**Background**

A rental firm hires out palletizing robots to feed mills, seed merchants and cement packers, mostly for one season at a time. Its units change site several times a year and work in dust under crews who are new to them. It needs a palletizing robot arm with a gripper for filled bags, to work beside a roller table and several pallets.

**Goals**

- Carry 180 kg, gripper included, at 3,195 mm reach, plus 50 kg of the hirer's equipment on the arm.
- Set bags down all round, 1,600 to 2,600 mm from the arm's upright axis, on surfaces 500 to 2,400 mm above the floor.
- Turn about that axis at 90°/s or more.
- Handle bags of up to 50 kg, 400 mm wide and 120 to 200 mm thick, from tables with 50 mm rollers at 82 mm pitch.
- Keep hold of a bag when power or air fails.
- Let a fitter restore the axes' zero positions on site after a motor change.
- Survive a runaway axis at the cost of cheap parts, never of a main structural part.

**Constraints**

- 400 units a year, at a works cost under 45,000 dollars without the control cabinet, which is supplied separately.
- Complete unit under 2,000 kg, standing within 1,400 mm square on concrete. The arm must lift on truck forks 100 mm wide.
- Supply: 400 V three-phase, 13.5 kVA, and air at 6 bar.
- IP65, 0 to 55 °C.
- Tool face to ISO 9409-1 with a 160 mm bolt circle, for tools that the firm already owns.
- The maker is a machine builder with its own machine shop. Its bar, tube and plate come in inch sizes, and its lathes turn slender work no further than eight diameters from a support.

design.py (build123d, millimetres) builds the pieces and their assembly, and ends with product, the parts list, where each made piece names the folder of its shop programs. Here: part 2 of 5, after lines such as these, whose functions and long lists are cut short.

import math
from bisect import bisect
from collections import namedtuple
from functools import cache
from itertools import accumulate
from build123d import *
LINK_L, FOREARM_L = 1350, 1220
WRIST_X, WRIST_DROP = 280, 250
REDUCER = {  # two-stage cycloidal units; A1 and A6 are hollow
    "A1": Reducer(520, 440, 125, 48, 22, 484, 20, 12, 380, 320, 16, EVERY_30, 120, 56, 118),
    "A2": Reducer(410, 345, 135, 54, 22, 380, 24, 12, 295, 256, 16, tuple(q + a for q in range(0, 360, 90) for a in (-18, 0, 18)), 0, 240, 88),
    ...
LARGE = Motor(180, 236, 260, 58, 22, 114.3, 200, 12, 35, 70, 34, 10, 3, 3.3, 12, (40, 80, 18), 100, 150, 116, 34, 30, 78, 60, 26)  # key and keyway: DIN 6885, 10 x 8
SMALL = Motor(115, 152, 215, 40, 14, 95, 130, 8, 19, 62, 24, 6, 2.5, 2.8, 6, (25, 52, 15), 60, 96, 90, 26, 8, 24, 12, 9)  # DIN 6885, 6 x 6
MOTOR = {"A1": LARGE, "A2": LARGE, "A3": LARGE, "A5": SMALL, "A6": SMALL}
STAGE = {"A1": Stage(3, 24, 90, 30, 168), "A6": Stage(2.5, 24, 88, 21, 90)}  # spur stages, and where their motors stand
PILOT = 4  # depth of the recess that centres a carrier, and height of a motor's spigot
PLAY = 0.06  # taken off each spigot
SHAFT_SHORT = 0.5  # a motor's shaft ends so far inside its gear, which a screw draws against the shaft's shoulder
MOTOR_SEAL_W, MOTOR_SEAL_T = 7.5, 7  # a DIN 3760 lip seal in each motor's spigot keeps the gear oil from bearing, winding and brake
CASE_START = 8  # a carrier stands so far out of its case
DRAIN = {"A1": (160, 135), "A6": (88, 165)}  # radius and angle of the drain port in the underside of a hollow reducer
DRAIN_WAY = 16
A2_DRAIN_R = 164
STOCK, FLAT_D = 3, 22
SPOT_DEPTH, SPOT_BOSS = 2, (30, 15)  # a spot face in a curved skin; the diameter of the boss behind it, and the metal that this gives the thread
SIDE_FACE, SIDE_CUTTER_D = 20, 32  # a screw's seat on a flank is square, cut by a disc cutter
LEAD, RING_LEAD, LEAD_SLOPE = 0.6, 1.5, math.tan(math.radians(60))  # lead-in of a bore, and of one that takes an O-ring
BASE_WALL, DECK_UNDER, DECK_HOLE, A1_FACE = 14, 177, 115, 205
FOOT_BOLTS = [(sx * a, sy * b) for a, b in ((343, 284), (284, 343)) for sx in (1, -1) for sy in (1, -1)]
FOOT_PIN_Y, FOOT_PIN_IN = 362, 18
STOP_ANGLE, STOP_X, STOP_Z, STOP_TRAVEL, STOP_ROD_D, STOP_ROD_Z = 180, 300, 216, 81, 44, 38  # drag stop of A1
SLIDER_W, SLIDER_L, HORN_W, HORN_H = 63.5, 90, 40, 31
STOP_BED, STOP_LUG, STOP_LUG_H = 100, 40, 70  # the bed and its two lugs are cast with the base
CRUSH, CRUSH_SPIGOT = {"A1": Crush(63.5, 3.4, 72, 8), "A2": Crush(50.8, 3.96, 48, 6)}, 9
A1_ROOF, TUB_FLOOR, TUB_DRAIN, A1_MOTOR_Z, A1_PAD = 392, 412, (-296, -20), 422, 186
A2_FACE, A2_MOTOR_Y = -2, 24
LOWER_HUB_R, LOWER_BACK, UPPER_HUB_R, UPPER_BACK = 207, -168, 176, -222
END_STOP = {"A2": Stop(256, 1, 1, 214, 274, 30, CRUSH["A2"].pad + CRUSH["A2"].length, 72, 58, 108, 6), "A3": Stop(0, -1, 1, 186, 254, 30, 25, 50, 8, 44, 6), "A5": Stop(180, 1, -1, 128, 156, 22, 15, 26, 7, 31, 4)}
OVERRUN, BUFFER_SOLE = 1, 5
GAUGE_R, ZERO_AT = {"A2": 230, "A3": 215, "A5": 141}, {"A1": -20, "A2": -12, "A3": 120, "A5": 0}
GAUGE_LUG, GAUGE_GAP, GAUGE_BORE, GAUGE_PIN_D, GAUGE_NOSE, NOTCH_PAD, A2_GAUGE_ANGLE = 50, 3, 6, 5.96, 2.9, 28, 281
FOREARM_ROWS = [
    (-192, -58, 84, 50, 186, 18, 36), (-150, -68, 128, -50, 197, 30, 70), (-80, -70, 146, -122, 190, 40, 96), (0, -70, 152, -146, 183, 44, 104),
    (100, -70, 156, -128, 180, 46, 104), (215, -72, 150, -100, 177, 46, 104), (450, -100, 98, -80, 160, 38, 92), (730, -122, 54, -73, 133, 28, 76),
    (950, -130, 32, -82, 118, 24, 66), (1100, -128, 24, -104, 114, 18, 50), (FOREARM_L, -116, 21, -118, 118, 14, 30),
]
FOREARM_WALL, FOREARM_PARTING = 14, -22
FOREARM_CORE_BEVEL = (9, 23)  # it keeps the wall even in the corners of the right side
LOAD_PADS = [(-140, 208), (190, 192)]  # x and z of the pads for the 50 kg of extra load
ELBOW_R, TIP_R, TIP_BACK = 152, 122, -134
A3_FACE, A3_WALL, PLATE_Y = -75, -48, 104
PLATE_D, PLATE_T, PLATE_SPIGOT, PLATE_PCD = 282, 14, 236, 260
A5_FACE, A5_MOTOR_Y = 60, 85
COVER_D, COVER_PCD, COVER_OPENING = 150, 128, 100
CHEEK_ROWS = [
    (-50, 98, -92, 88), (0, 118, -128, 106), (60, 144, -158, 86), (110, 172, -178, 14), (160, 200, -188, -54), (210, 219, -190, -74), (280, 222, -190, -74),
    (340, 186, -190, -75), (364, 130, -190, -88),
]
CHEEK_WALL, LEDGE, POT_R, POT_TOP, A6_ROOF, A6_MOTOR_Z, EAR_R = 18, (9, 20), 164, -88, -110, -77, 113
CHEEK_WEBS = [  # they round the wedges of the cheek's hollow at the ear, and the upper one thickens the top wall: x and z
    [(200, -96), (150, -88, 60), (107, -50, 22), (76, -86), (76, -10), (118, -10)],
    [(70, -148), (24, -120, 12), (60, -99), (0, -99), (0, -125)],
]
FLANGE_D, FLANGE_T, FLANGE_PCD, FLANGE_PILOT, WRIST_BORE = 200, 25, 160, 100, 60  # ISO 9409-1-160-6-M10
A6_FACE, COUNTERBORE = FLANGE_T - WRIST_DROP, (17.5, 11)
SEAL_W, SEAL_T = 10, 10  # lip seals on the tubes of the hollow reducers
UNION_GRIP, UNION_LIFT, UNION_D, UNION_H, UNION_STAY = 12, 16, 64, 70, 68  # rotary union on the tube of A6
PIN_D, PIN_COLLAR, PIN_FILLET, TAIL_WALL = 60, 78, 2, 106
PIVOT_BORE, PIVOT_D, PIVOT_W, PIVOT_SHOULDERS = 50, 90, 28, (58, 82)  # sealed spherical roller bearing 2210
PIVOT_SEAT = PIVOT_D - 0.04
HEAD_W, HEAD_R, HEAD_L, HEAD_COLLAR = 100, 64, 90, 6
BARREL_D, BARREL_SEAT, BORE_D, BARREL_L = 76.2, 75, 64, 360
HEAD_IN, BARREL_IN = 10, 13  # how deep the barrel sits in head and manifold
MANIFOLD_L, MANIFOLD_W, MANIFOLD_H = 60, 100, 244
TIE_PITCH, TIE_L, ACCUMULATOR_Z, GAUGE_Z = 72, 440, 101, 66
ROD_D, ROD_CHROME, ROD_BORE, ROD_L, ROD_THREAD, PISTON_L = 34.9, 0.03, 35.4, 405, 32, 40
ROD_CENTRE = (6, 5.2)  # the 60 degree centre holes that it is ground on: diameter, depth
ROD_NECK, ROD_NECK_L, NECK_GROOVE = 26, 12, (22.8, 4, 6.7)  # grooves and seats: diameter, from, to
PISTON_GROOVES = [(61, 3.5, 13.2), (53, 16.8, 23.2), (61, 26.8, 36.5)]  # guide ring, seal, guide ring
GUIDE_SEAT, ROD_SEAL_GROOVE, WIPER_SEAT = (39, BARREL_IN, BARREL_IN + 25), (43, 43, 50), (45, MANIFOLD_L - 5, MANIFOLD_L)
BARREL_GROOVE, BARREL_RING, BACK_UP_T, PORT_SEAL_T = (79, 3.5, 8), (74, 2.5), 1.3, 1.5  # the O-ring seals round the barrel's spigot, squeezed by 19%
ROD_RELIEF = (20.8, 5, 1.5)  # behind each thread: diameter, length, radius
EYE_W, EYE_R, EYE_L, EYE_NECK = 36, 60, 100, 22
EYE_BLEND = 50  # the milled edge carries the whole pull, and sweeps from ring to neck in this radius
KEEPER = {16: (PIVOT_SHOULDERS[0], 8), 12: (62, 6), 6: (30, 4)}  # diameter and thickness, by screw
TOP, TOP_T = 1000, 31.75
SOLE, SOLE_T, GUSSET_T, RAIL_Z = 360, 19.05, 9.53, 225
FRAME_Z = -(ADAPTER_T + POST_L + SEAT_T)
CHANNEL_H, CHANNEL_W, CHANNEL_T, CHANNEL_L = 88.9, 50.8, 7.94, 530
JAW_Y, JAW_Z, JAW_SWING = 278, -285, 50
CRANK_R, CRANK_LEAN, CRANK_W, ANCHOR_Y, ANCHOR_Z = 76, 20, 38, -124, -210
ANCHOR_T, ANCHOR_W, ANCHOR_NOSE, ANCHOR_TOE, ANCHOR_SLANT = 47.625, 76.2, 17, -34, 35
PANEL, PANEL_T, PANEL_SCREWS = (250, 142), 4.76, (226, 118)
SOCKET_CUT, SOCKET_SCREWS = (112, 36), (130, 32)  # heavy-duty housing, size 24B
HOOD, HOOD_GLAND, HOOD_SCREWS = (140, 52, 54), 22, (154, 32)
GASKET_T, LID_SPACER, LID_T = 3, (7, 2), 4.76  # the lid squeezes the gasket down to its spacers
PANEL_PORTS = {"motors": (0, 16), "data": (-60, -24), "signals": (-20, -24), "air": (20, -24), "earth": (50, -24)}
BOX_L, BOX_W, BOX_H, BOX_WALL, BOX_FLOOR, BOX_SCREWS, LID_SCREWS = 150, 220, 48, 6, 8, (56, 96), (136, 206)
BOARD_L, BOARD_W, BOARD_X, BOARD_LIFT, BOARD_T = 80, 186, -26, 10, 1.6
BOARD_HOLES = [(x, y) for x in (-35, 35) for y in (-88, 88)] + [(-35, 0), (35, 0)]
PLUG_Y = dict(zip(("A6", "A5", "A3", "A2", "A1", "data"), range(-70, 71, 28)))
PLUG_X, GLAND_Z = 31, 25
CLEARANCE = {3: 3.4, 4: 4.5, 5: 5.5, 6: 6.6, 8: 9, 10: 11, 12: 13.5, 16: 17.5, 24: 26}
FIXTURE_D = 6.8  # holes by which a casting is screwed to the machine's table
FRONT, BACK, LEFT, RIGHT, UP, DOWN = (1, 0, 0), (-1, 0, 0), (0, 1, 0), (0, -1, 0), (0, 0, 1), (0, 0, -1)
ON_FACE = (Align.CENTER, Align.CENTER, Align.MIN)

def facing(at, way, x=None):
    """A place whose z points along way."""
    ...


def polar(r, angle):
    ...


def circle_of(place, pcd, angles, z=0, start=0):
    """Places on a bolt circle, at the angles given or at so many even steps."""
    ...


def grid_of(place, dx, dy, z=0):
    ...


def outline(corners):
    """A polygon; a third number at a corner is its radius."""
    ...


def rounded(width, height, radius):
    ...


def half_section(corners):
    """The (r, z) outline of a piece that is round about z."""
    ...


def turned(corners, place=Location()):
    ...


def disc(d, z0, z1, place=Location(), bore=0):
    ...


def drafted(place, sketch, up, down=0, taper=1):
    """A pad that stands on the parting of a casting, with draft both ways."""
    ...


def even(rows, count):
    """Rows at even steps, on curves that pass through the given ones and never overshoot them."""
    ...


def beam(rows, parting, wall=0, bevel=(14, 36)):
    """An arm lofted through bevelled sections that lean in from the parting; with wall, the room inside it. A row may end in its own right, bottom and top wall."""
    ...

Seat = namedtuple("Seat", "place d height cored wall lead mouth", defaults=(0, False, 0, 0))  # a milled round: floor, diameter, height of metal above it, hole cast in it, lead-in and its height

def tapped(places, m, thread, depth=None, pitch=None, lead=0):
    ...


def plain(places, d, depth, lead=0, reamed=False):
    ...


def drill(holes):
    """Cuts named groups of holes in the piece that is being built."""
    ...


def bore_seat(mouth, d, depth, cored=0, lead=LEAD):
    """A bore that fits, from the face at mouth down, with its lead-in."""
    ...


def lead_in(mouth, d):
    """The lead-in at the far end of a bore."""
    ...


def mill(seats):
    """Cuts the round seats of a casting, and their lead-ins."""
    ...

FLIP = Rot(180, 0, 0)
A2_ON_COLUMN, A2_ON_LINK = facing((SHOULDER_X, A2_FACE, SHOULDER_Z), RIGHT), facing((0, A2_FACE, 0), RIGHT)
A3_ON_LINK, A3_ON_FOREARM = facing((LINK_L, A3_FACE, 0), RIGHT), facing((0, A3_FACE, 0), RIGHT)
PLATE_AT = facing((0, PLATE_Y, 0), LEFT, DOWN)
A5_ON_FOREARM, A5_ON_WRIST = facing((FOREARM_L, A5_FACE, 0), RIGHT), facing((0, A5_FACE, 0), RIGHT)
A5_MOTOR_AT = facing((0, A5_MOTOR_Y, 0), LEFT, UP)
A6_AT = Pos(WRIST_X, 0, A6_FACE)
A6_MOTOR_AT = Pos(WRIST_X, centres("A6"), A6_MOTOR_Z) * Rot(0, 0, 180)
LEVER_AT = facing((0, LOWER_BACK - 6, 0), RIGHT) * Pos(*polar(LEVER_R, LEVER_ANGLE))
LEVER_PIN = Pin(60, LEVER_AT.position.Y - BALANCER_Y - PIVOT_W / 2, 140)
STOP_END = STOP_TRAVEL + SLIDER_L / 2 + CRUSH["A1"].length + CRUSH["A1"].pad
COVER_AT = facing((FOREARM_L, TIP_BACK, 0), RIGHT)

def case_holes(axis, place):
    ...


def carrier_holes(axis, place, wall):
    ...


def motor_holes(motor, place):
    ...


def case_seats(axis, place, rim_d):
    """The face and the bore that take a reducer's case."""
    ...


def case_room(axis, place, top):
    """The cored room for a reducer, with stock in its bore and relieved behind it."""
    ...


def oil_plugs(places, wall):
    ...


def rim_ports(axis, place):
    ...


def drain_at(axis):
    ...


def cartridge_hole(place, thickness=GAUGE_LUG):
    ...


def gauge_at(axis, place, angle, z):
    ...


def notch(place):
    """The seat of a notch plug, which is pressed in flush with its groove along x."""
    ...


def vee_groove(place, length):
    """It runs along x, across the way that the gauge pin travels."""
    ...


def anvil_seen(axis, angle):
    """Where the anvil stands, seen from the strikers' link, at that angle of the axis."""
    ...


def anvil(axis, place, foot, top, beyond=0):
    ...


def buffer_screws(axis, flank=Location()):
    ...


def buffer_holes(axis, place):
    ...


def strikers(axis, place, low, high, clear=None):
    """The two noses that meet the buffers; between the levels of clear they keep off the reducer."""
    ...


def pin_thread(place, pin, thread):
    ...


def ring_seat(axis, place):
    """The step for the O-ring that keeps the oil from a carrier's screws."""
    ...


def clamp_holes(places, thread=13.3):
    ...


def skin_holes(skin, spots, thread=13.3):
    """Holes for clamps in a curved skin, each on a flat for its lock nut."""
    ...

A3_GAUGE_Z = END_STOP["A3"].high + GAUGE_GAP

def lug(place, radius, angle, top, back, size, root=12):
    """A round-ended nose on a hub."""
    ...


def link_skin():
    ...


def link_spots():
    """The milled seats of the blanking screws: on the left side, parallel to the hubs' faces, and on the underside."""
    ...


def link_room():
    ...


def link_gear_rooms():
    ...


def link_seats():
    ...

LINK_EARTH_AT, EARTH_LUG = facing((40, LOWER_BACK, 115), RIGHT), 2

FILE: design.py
@cache
def link_holes():
    backs = [facing((x, y, 0), RIGHT) for x, y in ((-A2_DRAIN_R, LOWER_BACK), (LINK_L + 110, UPPER_BACK), (LINK_L - 40, UPPER_BACK))]
    return {
        "A2 case": case_holes("A2", A2_ON_LINK),
        "A3 case": case_holes("A3", A3_ON_LINK),
        "oil": oil_plugs([*backs, facing((20, LOWER_BACK, 60), RIGHT)], 22),
        "rim": rim_ports("A3", A3_ON_LINK),
        "cartridge": cartridge_hole(gauge_at("A2", A2_ON_LINK, A2_GAUGE_ANGLE, END_STOP["A2"].high))
        + cartridge_hole(gauge_at("A3", A3_ON_LINK, anvil_seen("A3", ZERO_AT["A3"]), A3_GAUGE_Z + GAUGE_LUG)),
        "pin": pin_thread(LEVER_AT, LEVER_PIN, 28),
        "spare": tapped(link_spots(), 10, SPOT_BOSS[1] + 4),
        "earth": tapped([LINK_EARTH_AT], 8, 16, 18),
        "clamp": clamp_holes([facing((85, LOWER_BACK, -70), RIGHT), facing((LINK_L - 95, UPPER_BACK, -50), RIGHT)]),
    }


def make_link_arm():
    with BuildPart() as part:
        add(link_skin())
        add([link_room(), *link_gear_rooms()], mode=Mode.SUBTRACT)
        mill(link_seats())
        with BuildSketch(Plane(link_spots()[1] * facing((0, 0, SIDE_CUTTER_D / 2), LEFT))):
            SlotCenterToCenter(SIDE_FACE, SIDE_CUTTER_D)
        extrude(amount=SIDE_FACE / 2, both=True, mode=Mode.SUBTRACT)
        drill(link_holes())
    return part.part


# ==== Forearm. Like the wrist housing it is heat-treated to T6.
FOREARM_RIB = [(285, 128, 5), (330, 122, 12), (450, 95, 12), (570, 73, 11), (630, 60, 5)]  # x, y and radius
RIB_Z = 36
LOAD_PADS_AT = [Pos(x, FOREARM_PARTING, z) for x, z in LOAD_PADS]
A3_NOTCH_AT = gauge_at("A3", A3_ON_FOREARM, END_STOP["A3"].angle, END_STOP["A3"].high)
A5_NOTCH_AT = gauge_at("A5", A5_ON_FOREARM, END_STOP["A5"].angle, END_STOP["A5"].low) * FLIP


def forearm_rib(inset=0, share=1):
    """The rib on the left side; set in and slimmer, the flute that cores it out."""
    with BuildPart() as part:
        for x, y, radius in FOREARM_RIB:
            with BuildSketch(facing((x, y - inset, RIB_Z), FRONT, RIGHT)):
                Circle(share * radius)
        loft()
    return part.part


@cache
def forearm_skin():
    right, parting = A3_FACE - PILOT, FOREARM_PARTING
    tip_face = A5_FACE - REDUCER["A5"].seat + STOCK
    with BuildPart() as part:
        add(beam(FOREARM_ROWS, parting))
        add(forearm_rib())
        add(turned([(0, right), (ELBOW_R, right, 6), (ELBOW_R + 5, parting), (ELBOW_R, PLATE_Y + 12, 4), (0, PLATE_Y + 12)], facing((0, 0, 0), LEFT)))
        add(turned([(0, STOCK), (PLATE_D / 2 + 3, STOCK), (PLATE_D / 2 + 14, 70), (0, 70)], PLATE_AT), mode=Mode.SUBTRACT)
        tip = [(0, TIP_BACK - STOCK), (COVER_D / 2 + 3, TIP_BACK - STOCK), (TIP_R, TIP_BACK + 40, 40), (TIP_R + 3, parting), (TIP_R, tip_face, 2), (0, tip_face)]
        add(turned(tip, facing((FOREARM_L, 0, 0), LEFT)))
        add([anvil("A3", A3_ON_FOREARM, -12, END_STOP["A3"].high + STOCK), anvil("A5", A5_ON_FOREARM, END_STOP["A5"].low - STOCK, 46)])
        add([drafted(facing((x, parting, z - 20), LEFT), rounded(44, 40 + 2 * STOCK, 6), 100, 18) for x, z in LOAD_PADS])
        rear = FOREARM_ROWS[0][0]
        extrude(outline([(rear + 1, parting), (rear + 5, 150), (rear - 9, 150), (rear - 9, -110), (rear + 3, -110)]), 220, both=True, mode=Mode.SUBTRACT)
    return part.part


@cache
def forearm_room():
    with BuildPart() as part:
        add(beam([(-172, -61, 98, 22, 189, 22, 46), (-140, -68, 126, -44, 195, 30, 70), *FOREARM_ROWS[2:]], FOREARM_PARTING, FOREARM_WALL, FOREARM_CORE_BEVEL))
        add(forearm_rib(FOREARM_WALL + 2, 0.8))
        add([disc(2 * ELBOW_R - 16, A3_FACE - A3_WALL - STOCK, 10, A3_ON_FOREARM), disc(PLATE_D + 50, -26, 70, PLATE_AT)], mode=Mode.SUBTRACT)
        add([disc(2 * TIP_R - 8, 0, REDUCER["A5"].height + 22, A5_ON_FOREARM), disc(130, -72, -40, A3_NOTCH_AT)], mode=Mode.SUBTRACT)
        add(disc(PLATE_SPIGOT - 2 * STOCK, A3_WALL + STOCK - PLATE_Y, 40, PLATE_AT))
        add(turned([(0, -40), (70, -40), (70, -22), (40, -22), (40, -5), (70, -5), (70, 30), (0, 30)], A3_ON_FOREARM))
        floor = TIP_BACK - A5_FACE + REDUCER["A5"].height + 22
        add(turned([(0, 30), (COVER_OPENING / 2, 30), (COVER_OPENING / 2, -22), (COVER_D / 2 + 3, -22), (TIP_R - 16, -50, 20), (TIP_R - 16, floor, 6), (0, floor)], COVER_AT))
    return part.part


def forearm_gear_room():
    return case_room("A5", A5_ON_FOREARM, REDUCER["A5"].height + 7)


def forearm_seats():
    cored, r = PLATE_SPIGOT - 2 * STOCK, REDUCER["A3"]
    return {
        "Motor plate face": Seat(PLATE_AT, PLATE_D + 3, STOCK + 1, cored),
        "Motor plate bore": bore_seat(PLATE_AT, PLATE_SPIGOT, 16, cored),
        **{f"Spot face {k}": Seat(place * FLIP, 32, STOCK + 1) for k, place in enumerate(circle_of(A3_ON_FOREARM, r.carrier_pcd, r.carrier_angles, A3_FACE - A3_WALL), 1)},
        **case_seats("A5", A5_ON_FOREARM, 2 * TIP_R + 6),
        "A3 carrier recess": bore_seat(A3_ON_FOREARM * Pos(0, 0, PILOT), REDUCER["A3"].carrier_d, PILOT, 140),
        "A3 notch pad": Seat(A3_NOTCH_AT, 108, STOCK + 1),
        "A5 notch pad": Seat(A5_NOTCH_AT, 60, STOCK + 1),
        "Cover face": Seat(COVER_AT, COVER_D + 18, STOCK + 1, COVER_OPENING),
    }


FOREARM_CLAMPS = [((570, -100, 90), RIGHT), ((790, -120, 40), RIGHT), ((980, -120, 20), RIGHT), ((236, 20, 170), UP), ((200, 150, 20), LEFT)]


@cache
def forearm_holes():
    skin = forearm_skin()
    return {
        "carrier": carrier_holes("A3", A3_ON_FOREARM, A3_WALL - A3_FACE),
        "plate": tapped(circle_of(PLATE_AT, PLATE_PCD, 8, start=22.5), 8, 18),
        "case": case_holes("A5", A5_ON_FOREARM),
        "A3 buffers": buffer_holes("A3", A3_ON_FOREARM),
        "A5 buffers": buffer_holes("A5", A5_ON_FOREARM),
        "cover": tapped(circle_of(COVER_AT, COVER_PCD, 4, start=45), 6, 14),
        "oil": oil_plugs(grid_of(A5_ON_FOREARM, 0, 56, REDUCER["A5"].height + 22), 15),
        "rim": rim_ports("A5", A5_ON_FOREARM),
        "fixture": plain(circle_of(A3_ON_FOREARM, 106, 4, -5), FIXTURE_D, 19),
        "notch": notch(A3_NOTCH_AT) + notch(A5_NOTCH_AT),
        "load": tapped([pad * Pos(0, y) for pad in LOAD_PADS_AT for y in (10, 85)], 10, 14),
        "clamp": skin_holes(skin, FOREARM_CLAMPS, 20),
    }


def make_forearm():
    with BuildPart() as part:
        add(forearm_skin())
        add([forearm_room(), forearm_gear_room()], mode=Mode.SUBTRACT)
        with Locations(*[pad * Pos(0, 41) for pad in LOAD_PADS_AT]):
            Box(50, 124, STOCK + 1, align=ON_FACE, mode=Mode.SUBTRACT)
        mill(forearm_seats())
        drill(forearm_holes())
    return part.part


# ==== Wrist housing
POT_FACE = A6_FACE + REDUCER["A6"].seat
EAR_FACE = A5_FACE - PILOT


def cheek(wall=0):
    """The cheek that runs from the ear to the pot, its left side leaning in above a ledge; with wall, its hollow, which is open toward the forearm."""
    sections = []
    for x, left, bottom, top in even(CHEEK_ROWS, 14):
        right, left, bottom, top = EAR_FACE - wall, left - wall, bottom + wall, top - 1.6 * wall
        foot = [(left, bottom, 10)] if wall else [(left + LEDGE[0], bottom, 5), (left + LEDGE[0], bottom + LEDGE[1], 5), (left - 4, bottom + LEDGE[1] + 8, 8)]
        sections.append(Plane.YZ.offset(x) * outline([(right, bottom), *foot, (left - 20, top, 8), (right, top)]))
    with BuildPart() as part:
        loft(sections)
    return part.part


@cache
def wrist_skin():
    with BuildPart() as part:
        add([cheek(), lug(A5_ON_WRIST, GAUGE_R["A5"], anvil_seen("A5", ZERO_AT["A5"]), EAR_FACE + GAUGE_LUG, EAR_FACE, 16, 26)])
        add(strikers("A5", A5_ON_WRIST, -32, END_STOP["A5"].high, (PILOT, 40)))
        add(turned([(0, EAR_FACE), (EAR_R, EAR_FACE), (EAR_R - 2, 106, 6), (0, 106)], facing((0, 0, 0), LEFT, (1, 0, -1))))
        add(turned([(0, POT_FACE - STOCK), (POT_R - 1, POT_FACE - STOCK), (POT_R, POT_FACE + 1), (POT_R - 5, POT_TOP, 24), (0, POT_TOP)], Pos(WRIST_X, 0, 0) * Rot(0, 0, 90)))
        add(turned([(0, STOCK - 1), (44, STOCK - 1), (42, -56, 60), (14, -94), (0, -94)], A6_MOTOR_AT * Pos(-38, -38)))  # swelling under the motor's outer screw
    return part.part


@cache
def wrist_room():
    with BuildPart() as part:
        add(cheek(CHEEK_WALL))
        add([disc(2 * EAR_R + 8, -200, 100, A5_ON_WRIST), disc(2 * POT_R - 16, -20, 300, A6_AT), disc(SMALL.corner_d + 60, -200, 100, A6_MOTOR_AT * Pos(-26, 0))], mode=Mode.SUBTRACT)
        for web in CHEEK_WEBS:
            extrude(A5_ON_WRIST * outline(web), 200, both=True, mode=Mode.SUBTRACT)
        add(turned([(0, -50), (SMALL.spigot_d / 2 - STOCK, -50), (SMALL.spigot_d / 2 - STOCK, STOCK), (90, STOCK, 3), (100, 120), (0, 120)], A5_MOTOR_AT))
        add(case_room("A6", A6_AT, A6_ROOF - A6_FACE))
        add(disc(REDUCER["A6"].tube_d + 6, A6_ROOF - 5, POT_TOP + 30, Pos(WRIST_X, 0, 0)))
        add(disc(SMALL.spigot_d - 2 * STOCK, -88, 25, A6_MOTOR_AT))
    return part.part


def wrist_seats():
    cored, tube = SMALL.spigot_d - 2 * STOCK, REDUCER["A6"].tube_d
    return {
        **case_seats("A6", A6_AT, 2 * POT_R + 6),
        "A6 motor face": Seat(A6_MOTOR_AT, SMALL.corner_d + 6, STOCK + 1, cored),
        "A6 motor bore": bore_seat(A6_MOTOR_AT, SMALL.spigot_d, 12, cored),
        "A6 seal bore": bore_seat(Pos(WRIST_X, 0, POT_TOP), tube + 2 * SEAL_W, SEAL_T, tube + 6),
        "A5 carrier recess": bore_seat(A5_ON_WRIST * Pos(0, 0, PILOT), REDUCER["A5"].carrier_d, PILOT, cored),
        **ring_seat("A5", A5_ON_WRIST),
        "A5 motor bore": Seat(A5_ON_WRIST * Pos(0, 0, -29), SMALL.spigot_d, 29, cored, True),
        "A5 motor face": Seat(A5_MOTOR_AT, 170, STOCK + 1, cored),
        "A5 motor bore's mouth": lead_in(A5_MOTOR_AT, SMALL.spigot_d),
    }


@cache
def wrist_holes():
    top = Pos(WRIST_X, 0, POT_TOP)
    return {
        "case": case_holes("A6", A6_AT),
        "A6 motor": motor_holes(SMALL, A6_MOTOR_AT),
        "carrier": carrier_holes("A5", A5_ON_WRIST, A5_MOTOR_Y - A5_FACE),
        "A5 motor": motor_holes(SMALL, A5_MOTOR_AT),
        "oil": oil_plugs(circle_of(top, 224, (20, 165, 280)), POT_TOP - A6_ROOF),
        "cartridge": cartridge_hole(gauge_at("A5", A5_ON_WRIST, anvil_seen("A5", ZERO_AT["A5"]), PILOT - GAUGE_LUG) * FLIP),
        "union": tapped([top * Pos(UNION_STAY, 0)], 6, 15, 17),
        "clamp": skin_holes(wrist_skin(), [((WRIST_X, 0, -128), (*polar(1, -50), 0))]) + clamp_holes([top * Pos(*polar(120, 212))]),
    }


def make_wrist_housing():
    with BuildPart() as part:
        add(wrist_skin())
        add(wrist_room(), mode=Mode.SUBTRACT)
        mill(wrist_seats())
        drill(wrist_holes())
    return part.part


# ==== Servo motors, bought: housing, stator, rotor, two bearings, shaft seal, brake and resolver. Their insides
def motor_levels(m):
    """Where the front bearing, stator, rear bearing, brake and resolver start."""
    stator = 4 + m.bearing[2] + 4
    rear = stator + m.stack + 24
    brake = rear + m.bearing[2] + 3
    return 4, stator, rear, brake, brake + m.brake_l + 4


def motor_sockets(m, swivel=(0, 0)):
    """Mouth and diameter of the power and the resolver socket, each of which can be swivelled toward the motor's back."""
    sockets = ((22, 62, 40) if m is LARGE else (20, 52, 21), (20, 18, 21))
    return [(facing((m.side / 2 + out, 0, m.length - z), (0, *polar(1, 180 - turn if m is LARGE else turn))), d) for (out, z, d), turn in zip(sockets, swivel)]


def motor_seal(m):
    return m.bearing[0], m.bearing[0] + 2 * MOTOR_SEAL_W, MOTOR_SEAL_T


def make_motor_housing(m, swivel=(0, 0)):
    front, stator, rear, brake, resolver = motor_levels(m)
    shaft, seat, room, width = m.bearing[0] / 2 + 0.05, m.bearing[1] / 2, m.stator_d / 2, m.bearing[2]
    with BuildPart() as part:
        with BuildSketch():
            Rectangle(m.side, m.side)
            Circle(m.corner_d / 2, mode=Mode.INTERSECT)
        extrude(amount=m.length - m.cap)
        cover = rounded(m.side - 14, m.side - 14, 0.36 * m.side) if m is LARGE else rounded(m.side - 2, m.side - 2, 14)
        extrude(Plane.XY.offset(m.length - m.cap) * cover, m.cap)
        fillet(part.edges().group_by(Axis.Z)[-1], 8 if m is LARGE else 4)
        with BuildSketch(Plane.XY.offset(m.flange_t)):  # flutes over the screws
            with PolarLocations(m.pcd / 2 + 20, 4, 45):
                RectangleRounded(40 + 2 * m.m, 3.4 * m.m, m.m)
        extrude(amount=m.length, mode=Mode.SUBTRACT)
        for z in (m.flange_t + 12, rear - 6):  # seams of the end shields
            extrude(Plane.XY.offset(z) * (rounded(m.side + 4, m.side + 4, 2) - rounded(m.side - 3, m.side - 3, 2)), 2, mode=Mode.SUBTRACT)
        heads = circle_of(Location(), m.side - 44, 4, m.length) + [Rot(0, 0, a) * facing((m.side / 2, 0, m.length - m.cap - 12), FRONT) for a in (90, 180, 270)]
        add([turned([(0, -1), (4.5, -1), (4.5, 3, 1.5), (2, 3), (2, 1), (0, 1)], place) for place in heads])  # heads of the cover's screws
        add(turned([(0, 0), (r := (m.spigot_d - PLAY) / 2, 0), (r, 0.6 - PILOT), (r - 0.6, -PILOT), (0, -PILOT)]))
        for place, d in motor_sockets(m, swivel):
            add(disc(d, -32, 0, place))
            extrude(place * Pos(-16, 0, -8) * rounded(32, d - 4, 3), -22)
        inside = [(shaft, -PILOT), (shaft, front), (seat, front), (seat, stator), (room, stator), (room, rear - 4), (seat, rear - 4), (seat, rear + width), (seat - 4, rear + width)]
        inside += [(seat - 4, brake), (room - 8, brake), (room - 8, resolver - 4), (26, resolver - 4), (26, resolver + 18), (0, resolver + 18), (0, -PILOT)]
        add([turned(inside), disc(m.spigot_d + 16, 0, 2, bore=m.spigot_d + 9), disc(motor_seal(m)[1], -PILOT, MOTOR_SEAL_T - PILOT)], mode=Mode.SUBTRACT)
        drill({"flange": plain(circle_of(FLIP, m.pcd, 4, start=45), CLEARANCE[m.m], m.flange_t)})
    return part.part


def make_stator(m):
    z, bore, outside = motor_levels(m)[1], m.rotor_d / 2 + 0.8, m.stator_d / 2
    with BuildPart() as part:
        add(disc(m.stator_d, z + 10, z + 10 + m.stack, bore=2 * bore))
        revolve(half_section([(bore + 2, z, 3), (outside - 3, z, 3), (outside - 3, z + m.stack + 20, 3), (bore + 2, z + m.stack + 20, 3)]), Axis.Z)
    return part.part


def keyed_round(d, key, height):
    with BuildSketch() as sketch:
        Circle(d / 2)
        Rectangle(d / 2 + height, key, align=(Align.MIN, Align.CENTER))
    return sketch.sketch


def keyed_bore(m):
    return keyed_round(m.shaft_d, m.key, m.keyway)


def bore_mouth(m, place):
    """The lead-in of a gear's bore."""
    return turned([(0, 0), (m.shaft_d / 2 + LEAD, 0), (0, -m.shaft_d / 2 - LEAD)], place)


def make_rotor(m):
    front, stator, rear, _, resolver = motor_levels(m)
    shaft, core, shoulder = m.bearing[0] / 2, m.rotor_d / 2, front + m.bearing[2]
    steps = [(0, m.seat_l - m.shaft_l), (shaft, m.seat_l - m.shaft_l), (shaft, shoulder), (shaft + 3, shoulder), (shaft + 3, stator + 10), (core, stator + 10), (core, stator + 10 + m.stack)]
    steps += [(shaft + 3, stator + 10 + m.stack), (shaft + 3, rear), (shaft, rear), (shaft, resolver - 2), (10, resolver - 2), (10, resolver + 16), (0, resolver + 16)]
    with BuildPart() as part:
        revolve(half_section(steps), Axis.Z)
        extrude(Plane.XY.offset(SHAFT_SHORT - m.shaft_l) * keyed_round(m.shaft_d - 0.02, m.key - 0.02, m.key_top), m.seat_l - SHAFT_SHORT)
        drill(rotor_holes(m))
    return part.part


def rotor_holes(m):
    return {"end": tapped([Pos(0, 0, SHAFT_SHORT - m.shaft_l) * FLIP], m.end_m, 2 * m.end_m + 2)}


def make_ring(bore, outside, width):
    with BuildPart() as part:
        with BuildSketch():
            Circle(outside / 2)
            Circle(bore / 2, mode=Mode.SUBTRACT)
        extrude(amount=width)
    return part.part


def make_brake(m):
    return make_ring(m.bearing[0] + 0.4, m.stator_d - 16, m.brake_l)


def make_o_ring(bore, cord):
    with BuildPart() as part:
        Torus((bore + cord) / 2, cord / 2)
    return part.part


def make_lip_seal(shaft, outside, width):
    lip, rim = shaft / 2 - 0.5, outside / 2
    with BuildPart() as part:
        revolve(half_section([(lip + 1, 0), (rim, 0), (rim, width), (rim - 2, width), (rim - 2, 2), (lip + 3, 2), (lip + 2.5, width - 1), (lip, width - 1), (lip, width - 3)]), Axis.Z)
    return part.part


Inside = namedtuple("Inside", "width race discs upper gears crank_r crank_d sun_r")
ECCENTRIC, LOBES, FIRST_BEARING = 1.5, 29, 18
MOTOR_GAP = {"A2": A2_MOTOR_Y - A2_FACE, "A3": PLATE_Y + PLATE_T - A3_FACE, "A5": A5_MOTOR_Y - A5_FACE}
MOTOR_ABOVE = {"A1": A1_MOTOR_Z - A1_FACE, "A6": A6_MOTOR_Z - A6_FACE}
TUBE_TOP = {"A1": TUB_FLOOR + 14 - A1_FACE, "A6": POT_TOP + UNION_LIFT - A6_FACE}
SLEEVE_WALL, SLEEVE_LIP, SLEEVE_SKIRT = 3, 4, A1_FACE - DECK_UNDER + 3
DRY_INPUT, INPUT_HUB = "A3", 20  # this input gear crosses the hollow forearm, and has a seal on its hub
GEAR_SCREW = {axis: f"Screw {size} with thread lock" for axis, size in (("A2", "M12x100"), ("A3", "M12x250"), ("A5", "M6x60"))}

def inside_of(r):
    width, radius = (r.height - 28) // 5, r.carrier_d / 2
    crank_r = round((radius + r.tube_d / 2) / 2 + 4 if r.tube_d else 0.55 * radius)
    sun_r = r.tube_d / 2 + 10 if r.tube_d else round(0.12 * radius)
    discs = (FIRST_BEARING + width + 1, FIRST_BEARING + 2 * width + 2)
    return Inside(width, round(radius + 0.6 * (r.body_d / 2 - radius)), discs, discs[1] + width + 1, discs[1] + 2 * width + 2, crank_r, round(0.13 * radius), sun_r)


def sleeve_bore(r):
    return r.tube_d - 15


def gear_tip(axis):
    return 2 * MOTOR[axis].end_m + 3


def make_reducer_case(axis):
    r = REDUCER[axis]
    i, body, rim, ring = inside_of(r), (r.body_d - PLAY) / 2, r.flange_d / 2, r.carrier_d / 2 + 5
    outside = [(body, CASE_START), (body, r.seat - r.flange_t), (rim, r.seat - r.flange_t), (rim, r.seat), (body, r.seat), (body, r.seat + 8), (body - 2.3, r.seat + 8)]
    outside += [(body - 2.3, r.seat + 12), (body, r.seat + 12), (body, r.height - 2), (body - 1, r.height)]
    inside = [(i.race, r.height), (i.race, i.upper), (ring, i.upper), (ring, i.discs[0] - 1), (i.race, i.discs[0] - 1), (i.race, CASE_START + 2), (ring - 4.95, CASE_START + 2), (ring - 4.95, CASE_START)]
    with BuildPart() as part:
        revolve(half_section(outside + inside), Axis.Z)
        with BuildSketch(Plane.XY.offset(i.discs[0])):
            with PolarLocations(ring, LOBES + 1, 6):
                Circle(4)
        extrude(amount=2 * i.width + 1)
        if not r.tube_d:  # an end shield with oil holes steadies the input gear
            shield = pierced(Face(Wire.make_circle(i.race + 1)), (gear_tip(axis) + PLAY, [(0, 0)]), (i.race / 2, circle_of(Location(), 1.5 * i.race - 1, 8)))
            extrude(Plane.XY.offset(r.height) * shield, -3)
            add(disc(gear_tip(axis) + 10, i.gears + i.width + 0.5, r.height, bore=gear_tip(axis) + PLAY))
        with BuildSketch(Plane.XY.offset(r.seat)):
            with PolarLocations(r.case_pcd / 2, r.case_n, 180 / r.case_n):
                Circle(CLEARANCE[r.case_m] / 2)
        extrude(amount=-r.flange_t, mode=Mode.SUBTRACT)
    return part.part


def make_main_bearing(r):
    return make_ring(r.carrier_d, 2 * inside_of(r).race, inside_of(r).width)


def make_output_seal(r):
    return make_lip_seal(r.carrier_d, 2 * inside_of(r).race, 7)


def make_shaft_seal(d):
    return make_lip_seal(d, d + 2 * SEAL_W, SEAL_T)


def carrier_threads(axis):
    r = REDUCER[axis]
    holes = {"face": tapped([p * FLIP for p in circle_of(Location(), r.carrier_pcd, r.carrier_angles)], r.carrier_m, r.carrier_m + 10, r.carrier_m + 12)}
    return holes | ({"drain": tapped([drain_at(axis) * FLIP], 12, 13, inside_of(r).discs[0], 1.5)} if axis in DRAIN else {})


def make_reducer_carrier(axis):
    r = REDUCER[axis]
    i, radius = inside_of(r), (r.carrier_d - PLAY) / 2
    with BuildPart() as part:
        revolve(half_section([(0, 0), (radius - 0.8, 0), (radius, 0.8), (radius, i.discs[0] - 1), (0, i.discs[0] - 1)]), Axis.Z)
        with BuildSketch(Plane.XY.offset(i.discs[0] - 1)):  # posts through the lobed discs
            with PolarLocations(i.crank_r, 3, 60):
                Circle(i.crank_d)
        extrude(amount=2 * i.width + 3)
        add(disc(2 * radius, i.upper, i.upper + i.width))
        add([disc(i.crank_d, i.discs[0] - 4, r.height, p) for p in circle_of(Location(), 2 * i.crank_r, 3)], mode=Mode.SUBTRACT)
        if r.tube_d:
            collar, bore = wheel_z(axis) + STAGE[axis].width + 0.2, sleeve_bore(r) + 2 * SLEEVE_WALL
            add([disc(r.tube_d, 1, TUBE_TOP[axis]), disc(r.tube_d + 10, collar, collar + 3)])
            add([disc(bore, 0, TUBE_TOP[axis]), disc(bore + 12, 0, SLEEVE_LIP)], mode=Mode.SUBTRACT)
        else:
            add([disc(MOTOR[axis].shaft_d + INPUT_HUB, 0, i.upper), disc(2 * i.sun_r + 1, 0, r.height)], mode=Mode.SUBTRACT)
        if axis == DRY_INPUT:
            add(disc(MOTOR[axis].shaft_d + INPUT_HUB + 2 * SEAL_W, 0, SEAL_T), mode=Mode.SUBTRACT)
        drill(carrier_threads(axis))
    return part.part


def make_lobed_disc(axis):
    r = REDUCER[axis]
    i, radius = inside_of(r), r.carrier_d / 2 - 1
    with BuildPart() as part:
        with BuildSketch():
            Circle(radius)
            with PolarLocations(radius + 5, LOBES):
                Circle(5 + 2 * ECCENTRIC, mode=Mode.SUBTRACT)
            with PolarLocations(i.crank_r, 3):
                Circle(i.crank_d, mode=Mode.SUBTRACT)
            with PolarLocations(i.crank_r, 3, 60):
                Circle(i.crank_d + 2 * ECCENTRIC, mode=Mode.SUBTRACT)
            Circle((r.tube_d or MOTOR[axis].shaft_d + INPUT_HUB) / 2 + 2 * ECCENTRIC, mode=Mode.SUBTRACT)
        extrude(amount=i.width)
    return part.part


def make_crank(r):
    i = inside_of(r)
    with BuildPart() as part:
        add(disc(i.crank_d, i.discs[0] - 4, i.gears))
        add([disc(2 * i.crank_d, z, z + i.width, Pos(side * ECCENTRIC, 0)) for z, side in zip(i.discs, (1, -1))])
        add(disc(2 * (i.crank_r - i.sun_r) - 0.6, i.gears, i.gears + i.width))
    return part.part


def make_input_gear(axis):
    """A screw through its length draws it onto the motor's keyed shaft, against the shoulder."""
    r, m = REDUCER[axis], MOTOR[axis]
    i, end, hub_r, tip = inside_of(r), m.shaft_l - MOTOR_GAP[axis], (m.shaft_d + INPUT_HUB - 0.1) / 2, gear_tip(axis) / 2
    neck, hole, sink, mouth = max(end + 8, i.discs[0]), CLEARANCE[m.end_m] / 2, SOCKET_HEAD[m.end_m][0] / 2 + 0.4, end - m.seat_l
    steps = [(hub_r, mouth), (hub_r, neck - 3), (hub_r - 1.5, neck), (i.sun_r - 2, neck), (i.sun_r - 2, i.gears), (i.sun_r, i.gears), (i.sun_r, i.gears + i.width), (tip, i.gears + i.width)]
    steps += [(tip, r.height - 1), (tip - LEAD, r.height), (sink, r.height), (sink, r.height - m.end_m), (hole, r.height - m.end_m), (hole, mouth)]
    with BuildPart() as part:
        revolve(half_section(steps), Axis.Z)
        extrude(Plane.XY.offset(mouth) * keyed_bore(m), m.seat_l + 1, mode=Mode.SUBTRACT)
        add(bore_mouth(m, Pos(0, 0, mouth) * FLIP), mode=Mode.SUBTRACT)
    return part.part


def gear_sketch(module, teeth, backlash=0.12):
    """Involute teeth at 20 degrees, the first on the x axis."""
    pitch, pressure = module * teeth / 2, math.radians(20)
    base, root, tip = pitch * math.cos(pressure), pitch - 1.25 * module, pitch + module

    def flank(radius, tooth, side):
        roll = math.acos(min(base / radius, 1))
        half = (math.pi * module / 2 - backlash) / (2 * pitch) + math.tan(pressure) - pressure - math.tan(roll) + roll
        return Vector(polar(radius, 360 * tooth / teeth + side * math.degrees(half)))

    radii, edges = (max(base, root), pitch, tip), []
    for k in range(teeth):
        for side in (-1, 1):
            edges.append(Edge.make_three_point_arc(*[flank(r, k, side) for r in radii]))
            if base > root:
                edges.append(Edge.make_line(flank(root, k, side), flank(base, k, side)))
        edges += [Edge.make_line(flank(tip, k, -1), flank(tip, k, 1)), Edge.make_line(flank(root, k, 1), flank(root, k + 1, -1))]
    return Face(Wire(edges))


def wheel_z(axis):
    m = MOTOR[axis]
    return MOTOR_ABOVE[axis] - m.shaft_l + (m.seat_l - STAGE[axis].width) / 2


def make_centre_gear(axis):
    r, stage = REDUCER[axis], STAGE[axis]
    with BuildPart() as part:
        extrude(Plane.XY.offset(wheel_z(axis)) * gear_sketch(stage.module, stage.wheel), stage.width, dir=UP)
        add(disc(2 * inside_of(r).sun_r, inside_of(r).gears - 0.8, wheel_z(axis)))
        add(disc(r.tube_d + PLAY, 0, TUBE_TOP[axis]), mode=Mode.SUBTRACT)
    return part.part


def make_pinion(axis):
    """The reducer maker's input gear, ground to match the centre gear."""
    m, stage = MOTOR[axis], STAGE[axis]
    with BuildPart() as part:
        extrude(gear_sketch(stage.module, stage.pinion), m.seat_l, dir=UP)
        extrude(keyed_bore(m), m.seat_l, mode=Mode.SUBTRACT)
        add(bore_mouth(m, Pos(0, 0, m.seat_l)), mode=Mode.SUBTRACT)
    return part.part


# ==== Turned and cut pieces of the joints
def make_turned(profile, holes=None):
    with BuildPart() as part:
        revolve(half_section(profile), Axis.Z)
        if holes:
            drill(holes)
    return part.part


def keeper_profile(m):
    (d, t), hole = KEEPER[m], CLEARANCE[m] / 2
    return [(hole, 0), (d / 2 - 0.5, 0), (d / 2, 0.5), (d / 2, t - 0.5), (d / 2 - 0.5, t), (hole, t)]


def sleeve_profile(axis):
    """That of A1 has a skirt, which lines the hole in the base's deck."""
    bore, top, low = sleeve_bore(REDUCER[axis]) / 2, TUBE_TOP[axis] + 3, -SLEEVE_SKIRT * (axis == "A1")
    outside = bore + SLEEVE_WALL - 0.15
    skirt = [(outside - 0.5, low), (outside, low + 0.5), (outside, 0)] * bool(low)
    lip = [(outside + 5.5, 0), (outside + 5.5, SLEEVE_LIP - 0.2), (outside, SLEEVE_LIP - 0.2)]
    return [(bore + 1.5, low), *skirt, *lip, (outside, top - 0.5), (outside - 0.5, top), (bore + 1.5, top), (bore, top - 1.5), (bore, low + 2)]


def motor_plate_profile():
    bore, spigot, rim = LARGE.spigot_d / 2, (PLATE_SPIGOT - PLAY) / 2, PLATE_D / 2
    return [(bore, -12), (spigot - 1, -12), (spigot, -11), (spigot, 0), (rim, 0), (rim, PLATE_T - 1), (rim - 1, PLATE_T), (bore + 1, PLATE_T), (bore, PLATE_T - 1)]


def motor_plate_holes():
    top = Pos(0, 0, PLATE_T)
    return {"motor": tapped(circle_of(top, LARGE.pcd, 4, start=45), 12, PLATE_T + 16), "rim": plain(circle_of(top, PLATE_PCD, 8, start=22.5), CLEARANCE[8], PLATE_T + 1)}


def tool_flange_profile():
    bore, pilot, rim, cup = WRIST_BORE / 2, FLANGE_PILOT / 2, FLANGE_D / 2, REDUCER["A6"].carrier_d / 2
    outside = [(rim - 1, 0), (rim, 1), (rim, 15), (cup + 7, 15), (cup + 7, FLANGE_T + PILOT), (cup + 0.5, FLANGE_T + PILOT), (cup, FLANGE_T + PILOT - 0.5), (cup, FLANGE_T)]
    return [(pilot + 1, 0), *outside, (bore, FLANGE_T), (bore, 8), (pilot, 8), (pilot, 1)]


# The holder of the A6 cartridge lies under two of the reducer's screws, and aims at a V-groove in the tool flange's rim
HOLDER = (41.275, 100, 25.4)
A6_NOTCH_AT = facing((REDUCER["A6"].carrier_d / 2 + 7, 0, FLANGE_T - 1), FRONT, UP)
HOLDER_X, HOLDER_Z = A6_NOTCH_AT.position.X + GAUGE_GAP + GAUGE_LUG + 1, REDUCER["A6"].seat - REDUCER["A6"].flange_t


def tool_flange_holes():
    r = REDUCER["A6"]
    screws = circle_of(FLIP, r.carrier_pcd, r.carrier_angles)
    return {
        "carrier": plain(screws, CLEARANCE[10], FLANGE_T + 1),
        "tool": tapped(flange_screws(FLIP), 10, 17, 20),
        "dowel": plain(circle_of(FLIP, FLANGE_PCD, 1), 10, 12, reamed=True),
        "drain": plain([drain_at("A6") * FLIP], DRAIN_WAY, FLANGE_T + 1),
    }


def make_tool_flange():
    with BuildPart() as part:
        revolve(half_section(tool_flange_profile()), Axis.Z)
        drill(tool_flange_holes())
        add([disc(COUNTERBORE[0], -COUNTERBORE[1], 0, hole.place) for hole in tool_flange_holes()["carrier"]], mode=Mode.SUBTRACT)
        add(vee_groove(A6_NOTCH_AT, FLANGE_T), mode=Mode.SUBTRACT)
    return part.part


def make_plate(sketch, thickness, holes=None, edge=0):
    with BuildPart() as part:
        extrude(sketch, thickness)
        if edge:
            chamfer(part.edges().filter_by(Plane.XY), edge)
        if holes:
            drill(holes)
    return part.part


def pierced(sketch, *patterns):
    """A flat outline less round holes, each pattern a diameter and its places."""
    with BuildSketch() as flat:
        add(sketch)
        for d, places in patterns:
            with Locations(*places):
                Circle(d / 2, mode=Mode.SUBTRACT)
    return flat.sketch


def access_cover_flat():
    with BuildSketch() as flat:
        Circle(COVER_D / 2)
        with PolarLocations(COVER_PCD / 2, 4, 45):
            Circle(CLEARANCE[6] / 2, mode=Mode.SUBTRACT)
    return flat.sketch


# ==== Drag stop of A1: the column's nose pushes a slider by its horn against a crush tube, a degree past the range either way.
# The nose meets the horn 50 mm above the rod, which takes that moment at under 600 MPa while the tube folds. Its inside
SLIDER_LIFT = 0.5


def stop_slider_flat():
    """Seen from the side, about the rod's axis."""
    top = STOP_LUG_H - STOP_ROD_Z
    half = [(SLIDER_L / 2, SLIDER_LIFT - STOP_ROD_Z, 1), (SLIDER_L / 2, top), (HORN_W / 2, top, 8), (HORN_W / 2, top + HORN_H, 2)]
    return outline(half + [(-x, *rest) for x, *rest in half[::-1]])


def stop_slider_holes():
    return {"rod": plain([facing((SLIDER_L / 2, 0, SLIDER_W / 2), FRONT)], STOP_ROD_D, SLIDER_L + 3)}


def make_stop_slider():
    return make_plate(stop_slider_flat(), SLIDER_W, stop_slider_holes())


def make_stop_rod():
    with BuildPart() as part:
        Cylinder(STOP_ROD_D / 2 - 0.1, 2 * (STOP_END + STOP_LUG))
    return part.part


def make_crush_tube(c):
    return make_ring(c.d - 2 * c.wall, c.d, c.length)


def make_a1_crush_tube():
    return make_crush_tube(CRUSH["A1"])


def make_a2_crush_tube():
    return make_crush_tube(CRUSH["A2"])


def make_buffer_pad(c, hole):
    """Its thin spigot is pressed into the crush tube, and holds it in line."""
    spigot, top = c.d / 2 - c.wall + 0.2, c.pad + CRUSH_SPIGOT
    return make_turned([(hole / 2, 0), (c.d / 2 + 1, 0), (c.d / 2 + 1, c.pad), (spigot, c.pad), (spigot, top - 1), (spigot - 1, top), (spigot - 3, top), (spigot - 3, BUFFER_SOLE), (hole / 2, BUFFER_SOLE)])


def make_stop_buffer(axis):
    s = END_STOP[axis]
    with BuildPart() as part:
        extrude(pierced(rounded(s.outer - s.inner, s.high - s.low, 3), (CLEARANCE[s.m], buffer_screws(axis))), s.buffer)
        add([disc(SOCKET_HEAD[s.m][0] + 1, BUFFER_SOLE, s.buffer, place) for place in buffer_screws(axis)], mode=Mode.SUBTRACT)
    return part.part


# ==== Counterbalance
def pin_profile(pin):
    """Pressed into its casting; one screw through keeper and pin clamps the bearing, and draws the collar against the casting."""
    seat, journal, shoulder, hole, end = PIN_D / 2 + 0.03, PIVOT_BORE / 2 - 0.005, PIVOT_SHOULDERS[0] / 2, CLEARANCE[16] / 2, pin.reach + PIVOT_W - 0.5
    collar = [(seat, 0, PIN_FILLET), (PIN_COLLAR / 2, 0), (PIN_COLLAR / 2, 6), (shoulder, pin.reach - 2), (shoulder, pin.reach), (journal, pin.reach, 1)]
    return [(hole, -pin.seat), (seat - 1, -pin.seat), (seat, 3 - pin.seat), *collar, (journal, end - 1.5), (journal - 1, end), (hole, end)]


def eye_flat(radius, length, half, blend=20):
    """A round with a straight tail."""
    with BuildSketch() as flat:
        Circle(radius)
        Rectangle(length, 2 * half, align=(Align.MIN, Align.CENTER))
        fillet([v for v in flat.vertices() if 0 < v.X < length - 1], blend)
    return flat.sketch


def eye_seats(width):
    """The bearing goes in from the outer side, against a shoulder."""
    floor = (width - PIVOT_W) / 2
    return {"Bearing seat": bore_seat(Pos(0, 0, width), PIVOT_SEAT, width - floor), "Shoulder": Seat(Pos(0, 0, floor + 1) * FLIP, PIVOT_SHOULDERS[1], floor + 1)}


def grease_hole(radius, width):
    """It opens into the groove of the bearing's outer ring."""
    return tapped([facing((0, radius, width / 2), LEFT)], 8, 8, radius - PIVOT_D / 2 + 1, 1)


HEAD_FACE = facing((HEAD_L, 0, HEAD_W / 2), FRONT)
HEAD_SEAT = bore_seat(HEAD_FACE, BARREL_SEAT, HEAD_IN)


def head_holes():
    breather = tapped([facing((HEAD_L - 18, -HEAD_W / 2, HEAD_W / 2), RIGHT)], 10, 10, HEAD_W / 2, 1)
    return {"ties": tapped(grid_of(HEAD_FACE, TIE_PITCH, TIE_PITCH), 12, 26), "breather": breather, "vent": plain([HEAD_FACE], 5, 20), "grease": grease_hole(HEAD_R, HEAD_W)}


def make_cylinder_head():
    with BuildPart() as part:
        extrude(eye_flat(HEAD_R, HEAD_L, HEAD_W / 2), HEAD_W)
        mill(eye_seats(HEAD_W) | {"Barrel seat": HEAD_SEAT})
        drill(head_holes())
    return part.part


def rod_eye_holes():
    return {"rod": tapped([facing((EYE_L, 0, EYE_W / 2), FRONT)], 24, ROD_THREAD + 3, pitch=2), "grease": grease_hole(EYE_R, EYE_W)}


def make_rod_eye():
    with BuildPart() as part:
        extrude(eye_flat(EYE_R, EYE_L, EYE_NECK, EYE_BLEND), EYE_W)
        mill(eye_seats(EYE_W))
        drill(rod_eye_holes())
    return part.part


def pivot_race(play):
    rim, rollers, side = PIVOT_SHOULDERS[0] / 2 + 1 + play, 38 + play, PIVOT_W / 2
    return [(rim, side), (rim, side - 3 + play), (rollers, side - 3 + play), (rollers, 3 - side - play), (rim, 3 - side - play), (rim, -side)]


def make_pivot_ring(d, corner, play):
    r, side = d / 2, PIVOT_W / 2
    return make_turned([(r + corner, -side), (r, abs(corner) - side), (r, side - abs(corner)), (r + corner, side), *pivot_race(play)])


def barrel_profile():
    """Its spigots are turned true to the bore, and centre head and manifold; their lead-in passes the O-ring."""
    bore, spigot = BORE_D / 2, (BARREL_SEAT - PLAY) / 2
    end = [(bore, 2), (bore + 0.5, 0), (spigot - 0.7, 0), (spigot, 2.5), (spigot, BARREL_IN + 1), (BARREL_D / 2, BARREL_IN + 2)]
    return end + [(r, BARREL_L - z) for r, z in end[::-1]]


def grooved(r, *grooves):
    return [point for d, start, stop in grooves for point in ((r, start), (d / 2, start), (d / 2, stop), (r, stop))]


def rod_profile(stock=0):
    """At the piston's end a neck carries an O-ring, which keeps the oil from the thread; stock is left on the running face for grinding."""
    neck, r = (ROD_NECK - PLAY) / 2, ROD_D / 2

    def threaded(start, stop):
        d, length, radius = ROD_RELIEF
        return [(d / 2, start, radius), (d / 2, start + length, radius), (12, start + length), (12, stop - 1.5), (10.5, stop), (ROD_CENTRE[0] / 2, stop), (0, stop - ROD_CENTRE[1])]

    piston = [(r + stock, -0.5 - stock), (r - 0.5, 0), (neck, 0), *grooved(neck, NECK_GROOVE), (neck, ROD_NECK_L - 1.5), (neck - 0.5, ROD_NECK_L - 1), *threaded(ROD_NECK_L - 1, PISTON_L - 1)]
    return [(x, -z, *radius) for x, z, *radius in piston[::-1]] + [(x, ROD_L + z, *radius) for x, z, *radius in [(r + stock, -3 * (1 + stock)), (r - 1, 0), *threaded(0, ROD_THREAD)]]


def piston_profile():
    r, neck, floor = BORE_D / 2 - 0.25, ROD_NECK / 2, PISTON_L - ROD_NECK_L
    inside = [(neck + LEAD, PISTON_L), (neck, PISTON_L - 1.8), (neck, floor), (12, floor)]
    return [(12, 0), (r - 1, 0), (r, 1), *grooved(r, *PISTON_GROOVES), (r, PISTON_L - 1), (r - 1, PISTON_L), *inside]


def manifold_holes():
    """The manifold lies on its barrel side, x up. Oil runs from the barrel through two galleries to the accumulators, the gauge, the filling valve and the bursting disc."""
    ends = [facing((side * MANIFOLD_H / 2, 0, 34), (side, 0, 0)) for side in (1, -1)]
    sides = [facing((side * GAUGE_Z, MANIFOLD_W / 2, 34), LEFT) for side in (1, -1)]
    return {
        "ties": plain(grid_of(FLIP, TIE_PITCH, TIE_PITCH), CLEARANCE[12], MANIFOLD_L + 1),
        "accumulators": tapped(grid_of(FLIP, 2 * ACCUMULATOR_Z, 0), 18, 16, 34, 1.5),
        "feeds": plain(grid_of(FLIP, 54, 0), 6, 34),
        "galleries": tapped(ends, 10, 9, MANIFOLD_H / 2 - 27, 1),
        "gauge": tapped(sides, 10, 12, MANIFOLD_W / 2, 1),
    }


def manifold_seats():
    return {
        "Barrel seat": bore_seat(FLIP, BARREL_SEAT, BARREL_IN),
        "Guide seat": bore_seat(Pos(0, 0, GUIDE_SEAT[1]) * FLIP, GUIDE_SEAT[0], GUIDE_SEAT[2] - GUIDE_SEAT[1]),
        "Rod's way": Seat(Pos(0, 0, MANIFOLD_L + 1) * FLIP, ROD_BORE, MANIFOLD_L + 1 - GUIDE_SEAT[2], 0, True),
        "Wiper seat": bore_seat(Pos(0, 0, MANIFOLD_L), WIPER_SEAT[0], WIPER_SEAT[2] - WIPER_SEAT[1], ROD_BORE),
    }


def make_manifold():
    with BuildPart() as part:
        extrude(rounded(MANIFOLD_H, MANIFOLD_W, 14), MANIFOLD_L)
        mill(manifold_seats())
        add([disc(*BARREL_GROOVE), disc(*ROD_SEAL_GROOVE)], mode=Mode.SUBTRACT)
        drill(manifold_holes())
    return part.part


def make_rod_seal():
    """A U-cup, its lips toward the oil."""
    inner, outer = ROD_D / 2, ROD_SEAL_GROOVE[0] / 2
    return make_turned([(inner - 0.4, 0), (inner + 1, 0), ((inner + outer) / 2, 3), (outer - 1, 0), (outer + 0.4, 0), (outer, 6), (inner, 6)])


def make_rod_wiper():
    inner, outer = ROD_D / 2, WIPER_SEAT[0] / 2 + 0.05
    return make_turned([(inner + 1, 0), (outer, 0), (outer, 5), (inner + 2.5, 5), (inner + 0.6, 8), (inner - 0.3, 8)])


def make_bush(bore, outside, length, flange_d=0, flange_t=0, mouth=0):
    """It hangs under z = 0, a little tight in its seat; a flange lies above, and a rounded mouth clears the fillet of a shaft."""
    flange = [(flange_d / 2, 0), (flange_d / 2, flange_t)] * bool(flange_d)
    return make_turned([(bore / 2, -length), (outside / 2 + 0.02, -length), (outside / 2 + 0.02, 0), *flange, (bore / 2, flange_t, mouth) if mouth else (bore / 2, flange_t)])


def make_fitting(m, thread, flats, height, top=(), bore=0):
    """A bought piece that screws in: a thread below z = 0, a hexagon."""
    with BuildPart() as part:
        with BuildSketch():
            RegularPolygon(flats / 2, 6, major_radius=False)
        extrude(amount=height)
        add(disc(m, -thread, 0))
        if top:
            revolve(half_section([(0, height), *top, (0, top[-1][1])]), Axis.Z)
        if bore:
            Hole(bore / 2)
    return part.part


def make_accumulator():
    with BuildPart() as part:
        add(make_fitting(18, 14, 36, 16, [(17, 16), (17, 22), (60, 38, 40), (60, 156, 40), (14, 172), (14, 186)]))
        revolve(half_section([(0, -14), (5, -14), (5, 26), (52, 43, 33), (52, 151, 33), (12, 164), (0, 164)]), Axis.Z, mode=Mode.SUBTRACT)
    return part.part


# ==== Connector panel and board box
def panel_flat():
    with BuildSketch() as flat:
        add(pierced(rounded(*PANEL, 12), (CLEARANCE[6], grid_of(Location(), *PANEL_SCREWS))))
        with Locations(PANEL_PORTS["motors"]):
            RectangleRounded(*SOCKET_CUT, 3, mode=Mode.SUBTRACT)
    return flat.sketch


def panel_holes():
    at = {name: Pos(*xy, PANEL_T) for name, xy in PANEL_PORTS.items()}
    return {"motors": tapped(grid_of(at["motors"], *SOCKET_SCREWS) + grid_of(at["motors"], *HOOD_SCREWS), 4, 8), "round": tapped([at["data"], at["signals"], at["air"]], 16, 9, pitch=1.5), "earth": tapped([at["earth"]], 8, 8)}


def make_motor_socket():
    with BuildPart() as part:
        extrude(pierced(rounded(140, 44, 4), (CLEARANCE[4], grid_of(Location(), *SOCKET_SCREWS))), 4)
        extrude(rounded(120, 43, 5), 28)
        extrude(rounded(110, 34, 3), -16)
        extrude(Plane.XY.offset(28) * rounded(112, 35, 3), -14, mode=Mode.SUBTRACT)
    return part.part


def make_socket_hood():
    """It shuts in the backs of the motor contacts and the stripped cores."""
    length, width, height = HOOD
    with BuildPart() as part:
        extrude(pierced(rounded(length + 26, width, 4), (CLEARANCE[4], grid_of(Location(), *HOOD_SCREWS))), 4)
        extrude(rounded(length, width, 5), height)
        with BuildSketch(Plane.XY.offset(height)):
            RegularPolygon(width / 2 - 1, 6, major_radius=False)
        extrude(amount=HOOD_GLAND)
        extrude(rounded(length - 4, width - 6, 3), height - 4, mode=Mode.SUBTRACT)
    return part.part


def box_room():
    x, y, corner = BOX_L / 2 - BOX_WALL, BOX_W / 2 - BOX_WALL, 12
    quarter = [(x, y - corner), (x - corner, y)]
    return outline([(sx * u, sy * v, 8) for sx, sy in ((1, 1), (-1, 1), (-1, -1), (1, -1)) for u, v in quarter[:: sx * sy]])


def box_holes():
    return {
        "column": plain(grid_of(Pos(0, 0, BOX_FLOOR), *BOX_SCREWS), CLEARANCE[6], BOX_FLOOR + 1),
        "board": tapped([Pos(BOARD_X + x, y, BOX_FLOOR) for x, y in BOARD_HOLES], 3, 5, 6),
        "lid": tapped(grid_of(Pos(0, 0, BOX_H), *LID_SCREWS), 4, 11),
        "glands": tapped([facing((BOX_L / 2, y, GLAND_Z), FRONT) for y in PLUG_Y.values()], 12, BOX_WALL + 4, pitch=1.5),
    }


def make_board_box():
    with BuildPart() as part:
        extrude(rounded(BOX_L, BOX_W, 7), BOX_H)
        extrude(Plane.XY.offset(BOX_FLOOR) * box_room(), BOX_H, mode=Mode.SUBTRACT)
        drill(box_holes())
    return part.part


def box_lid_flat():
    return pierced(rounded(BOX_L, BOX_W, 7), (CLEARANCE[4], grid_of(Location(), *LID_SCREWS)))


def box_gasket_flat():
    return pierced(box_lid_flat() - box_room(), (LID_SPACER[0] + 0.4, grid_of(Location(), *LID_SCREWS)))


DATA_NETS = ("+24V", "GND", "RS485_A", "RS485_B")


def resolver_nets(axis):
    """The pins of a resolver plug; pin n + 4 is the other core of pin n's twisted pair."""
    return (f"EXC_P_{axis}", f"SIN_P_{axis}", f"COS_P_{axis}", f"TEMP_{axis}", f"EXC_N_{axis}", f"SIN_N_{axis}", f"COS_N_{axis}", "GND")


def board_flat():
    pegs = [(PLUG_X + 4.32, y + dy) for name, y in PLUG_Y.items() for dy in ((0,) if name == "data" else (-2.36, 2.36))]  # of the Micro-Fit sockets
    return pierced(rounded(BOARD_L, BOARD_W, 3), (3.2, BOARD_HOLES), (3, pegs))


def make_resolver_board():
    return make_plate(board_flat(), BOARD_T)


# ==== Pedestal
def make_box_tube(width, height, wall, length):
    with BuildPart() as part:
        with BuildSketch():
            RectangleRounded(width, height, 2 * wall)
            RectangleRounded(width - 2 * wall, height - 2 * wall, wall, mode=Mode.SUBTRACT)
        extrude(amount=length)
    return part.part


def pedestal_top_flat():
    return pierced(rounded(TOP, TOP, 12), (420, [(0, 0)]))


def pedestal_top_holes():
    top = Pos(0, 0, TOP_T)
    return {"bolts": tapped([top * Pos(x, y) for x, y in FOOT_BOLTS], 24, TOP_T + 7), "pins": plain(grid_of(top, 0, 2 * FOOT_PIN_Y), 12, 20, reamed=True)}


def sole_flat():
    return pierced(rounded(SOLE, SOLE, 20), (20, [(0, 0)]))


def sole_holes():
    return {"anchors": plain(grid_of(Location(), SOLE - 80, SOLE - 80, SOLE_T), 24, SOLE_T + 1)}


def top_gusset_flat():
    return outline([(12, 0), (270, 0), (270, -30), (20, -290), (0, -290), (0, -12)])


def foot_gusset_flat():
    return outline([(12, 0), (85, 0), (85, 270), (12, 395), (0, 395), (0, 12)])


# ==== Gripper. The pieces of a jaw are drawn about its shaft: x outward, y up
CRANK_AT = polar(CRANK_R, 90 - CRANK_LEAN)
JAW_CYLINDER_L = math.hypot(JAW_Y + CRANK_AT[0] - ANCHOR_Y, JAW_Z + CRANK_AT[1] - ANCHOR_Z)
OPEN_AT = polar(CRANK_R, 90 - CRANK_LEAN + JAW_SWING)
JAW_STROKE = JAW_CYLINDER_L - math.hypot(JAW_Y + OPEN_AT[0] - ANCHOR_Y, JAW_Z + OPEN_AT[1] - ANCHOR_Z)
HANGER_TOP, ARM_EDGE, ANCHOR_TOP = FRAME_Z - CHANNEL_H - JAW_Z, 14, FRAME_Z - ANCHOR_Z
PRESS_SCREWS, VALVE_SCREWS, ANCHOR_SCREWS, HANGER_SCREWS = (30, 96), (0, 134), 50, 24
ANCHOR_MID = ANCHOR_NOSE - ANCHOR_W / 2
TOOL_CLAMP, HOSE_CLAMP = (-36, -98), (-62, 106)
HALF_TURNS = [Rot(0, 0, 0), Rot(0, 0, 180)]


def flange_screws(place=Location()):
    return circle_of(place, FLANGE_PCD, 6, start=30)
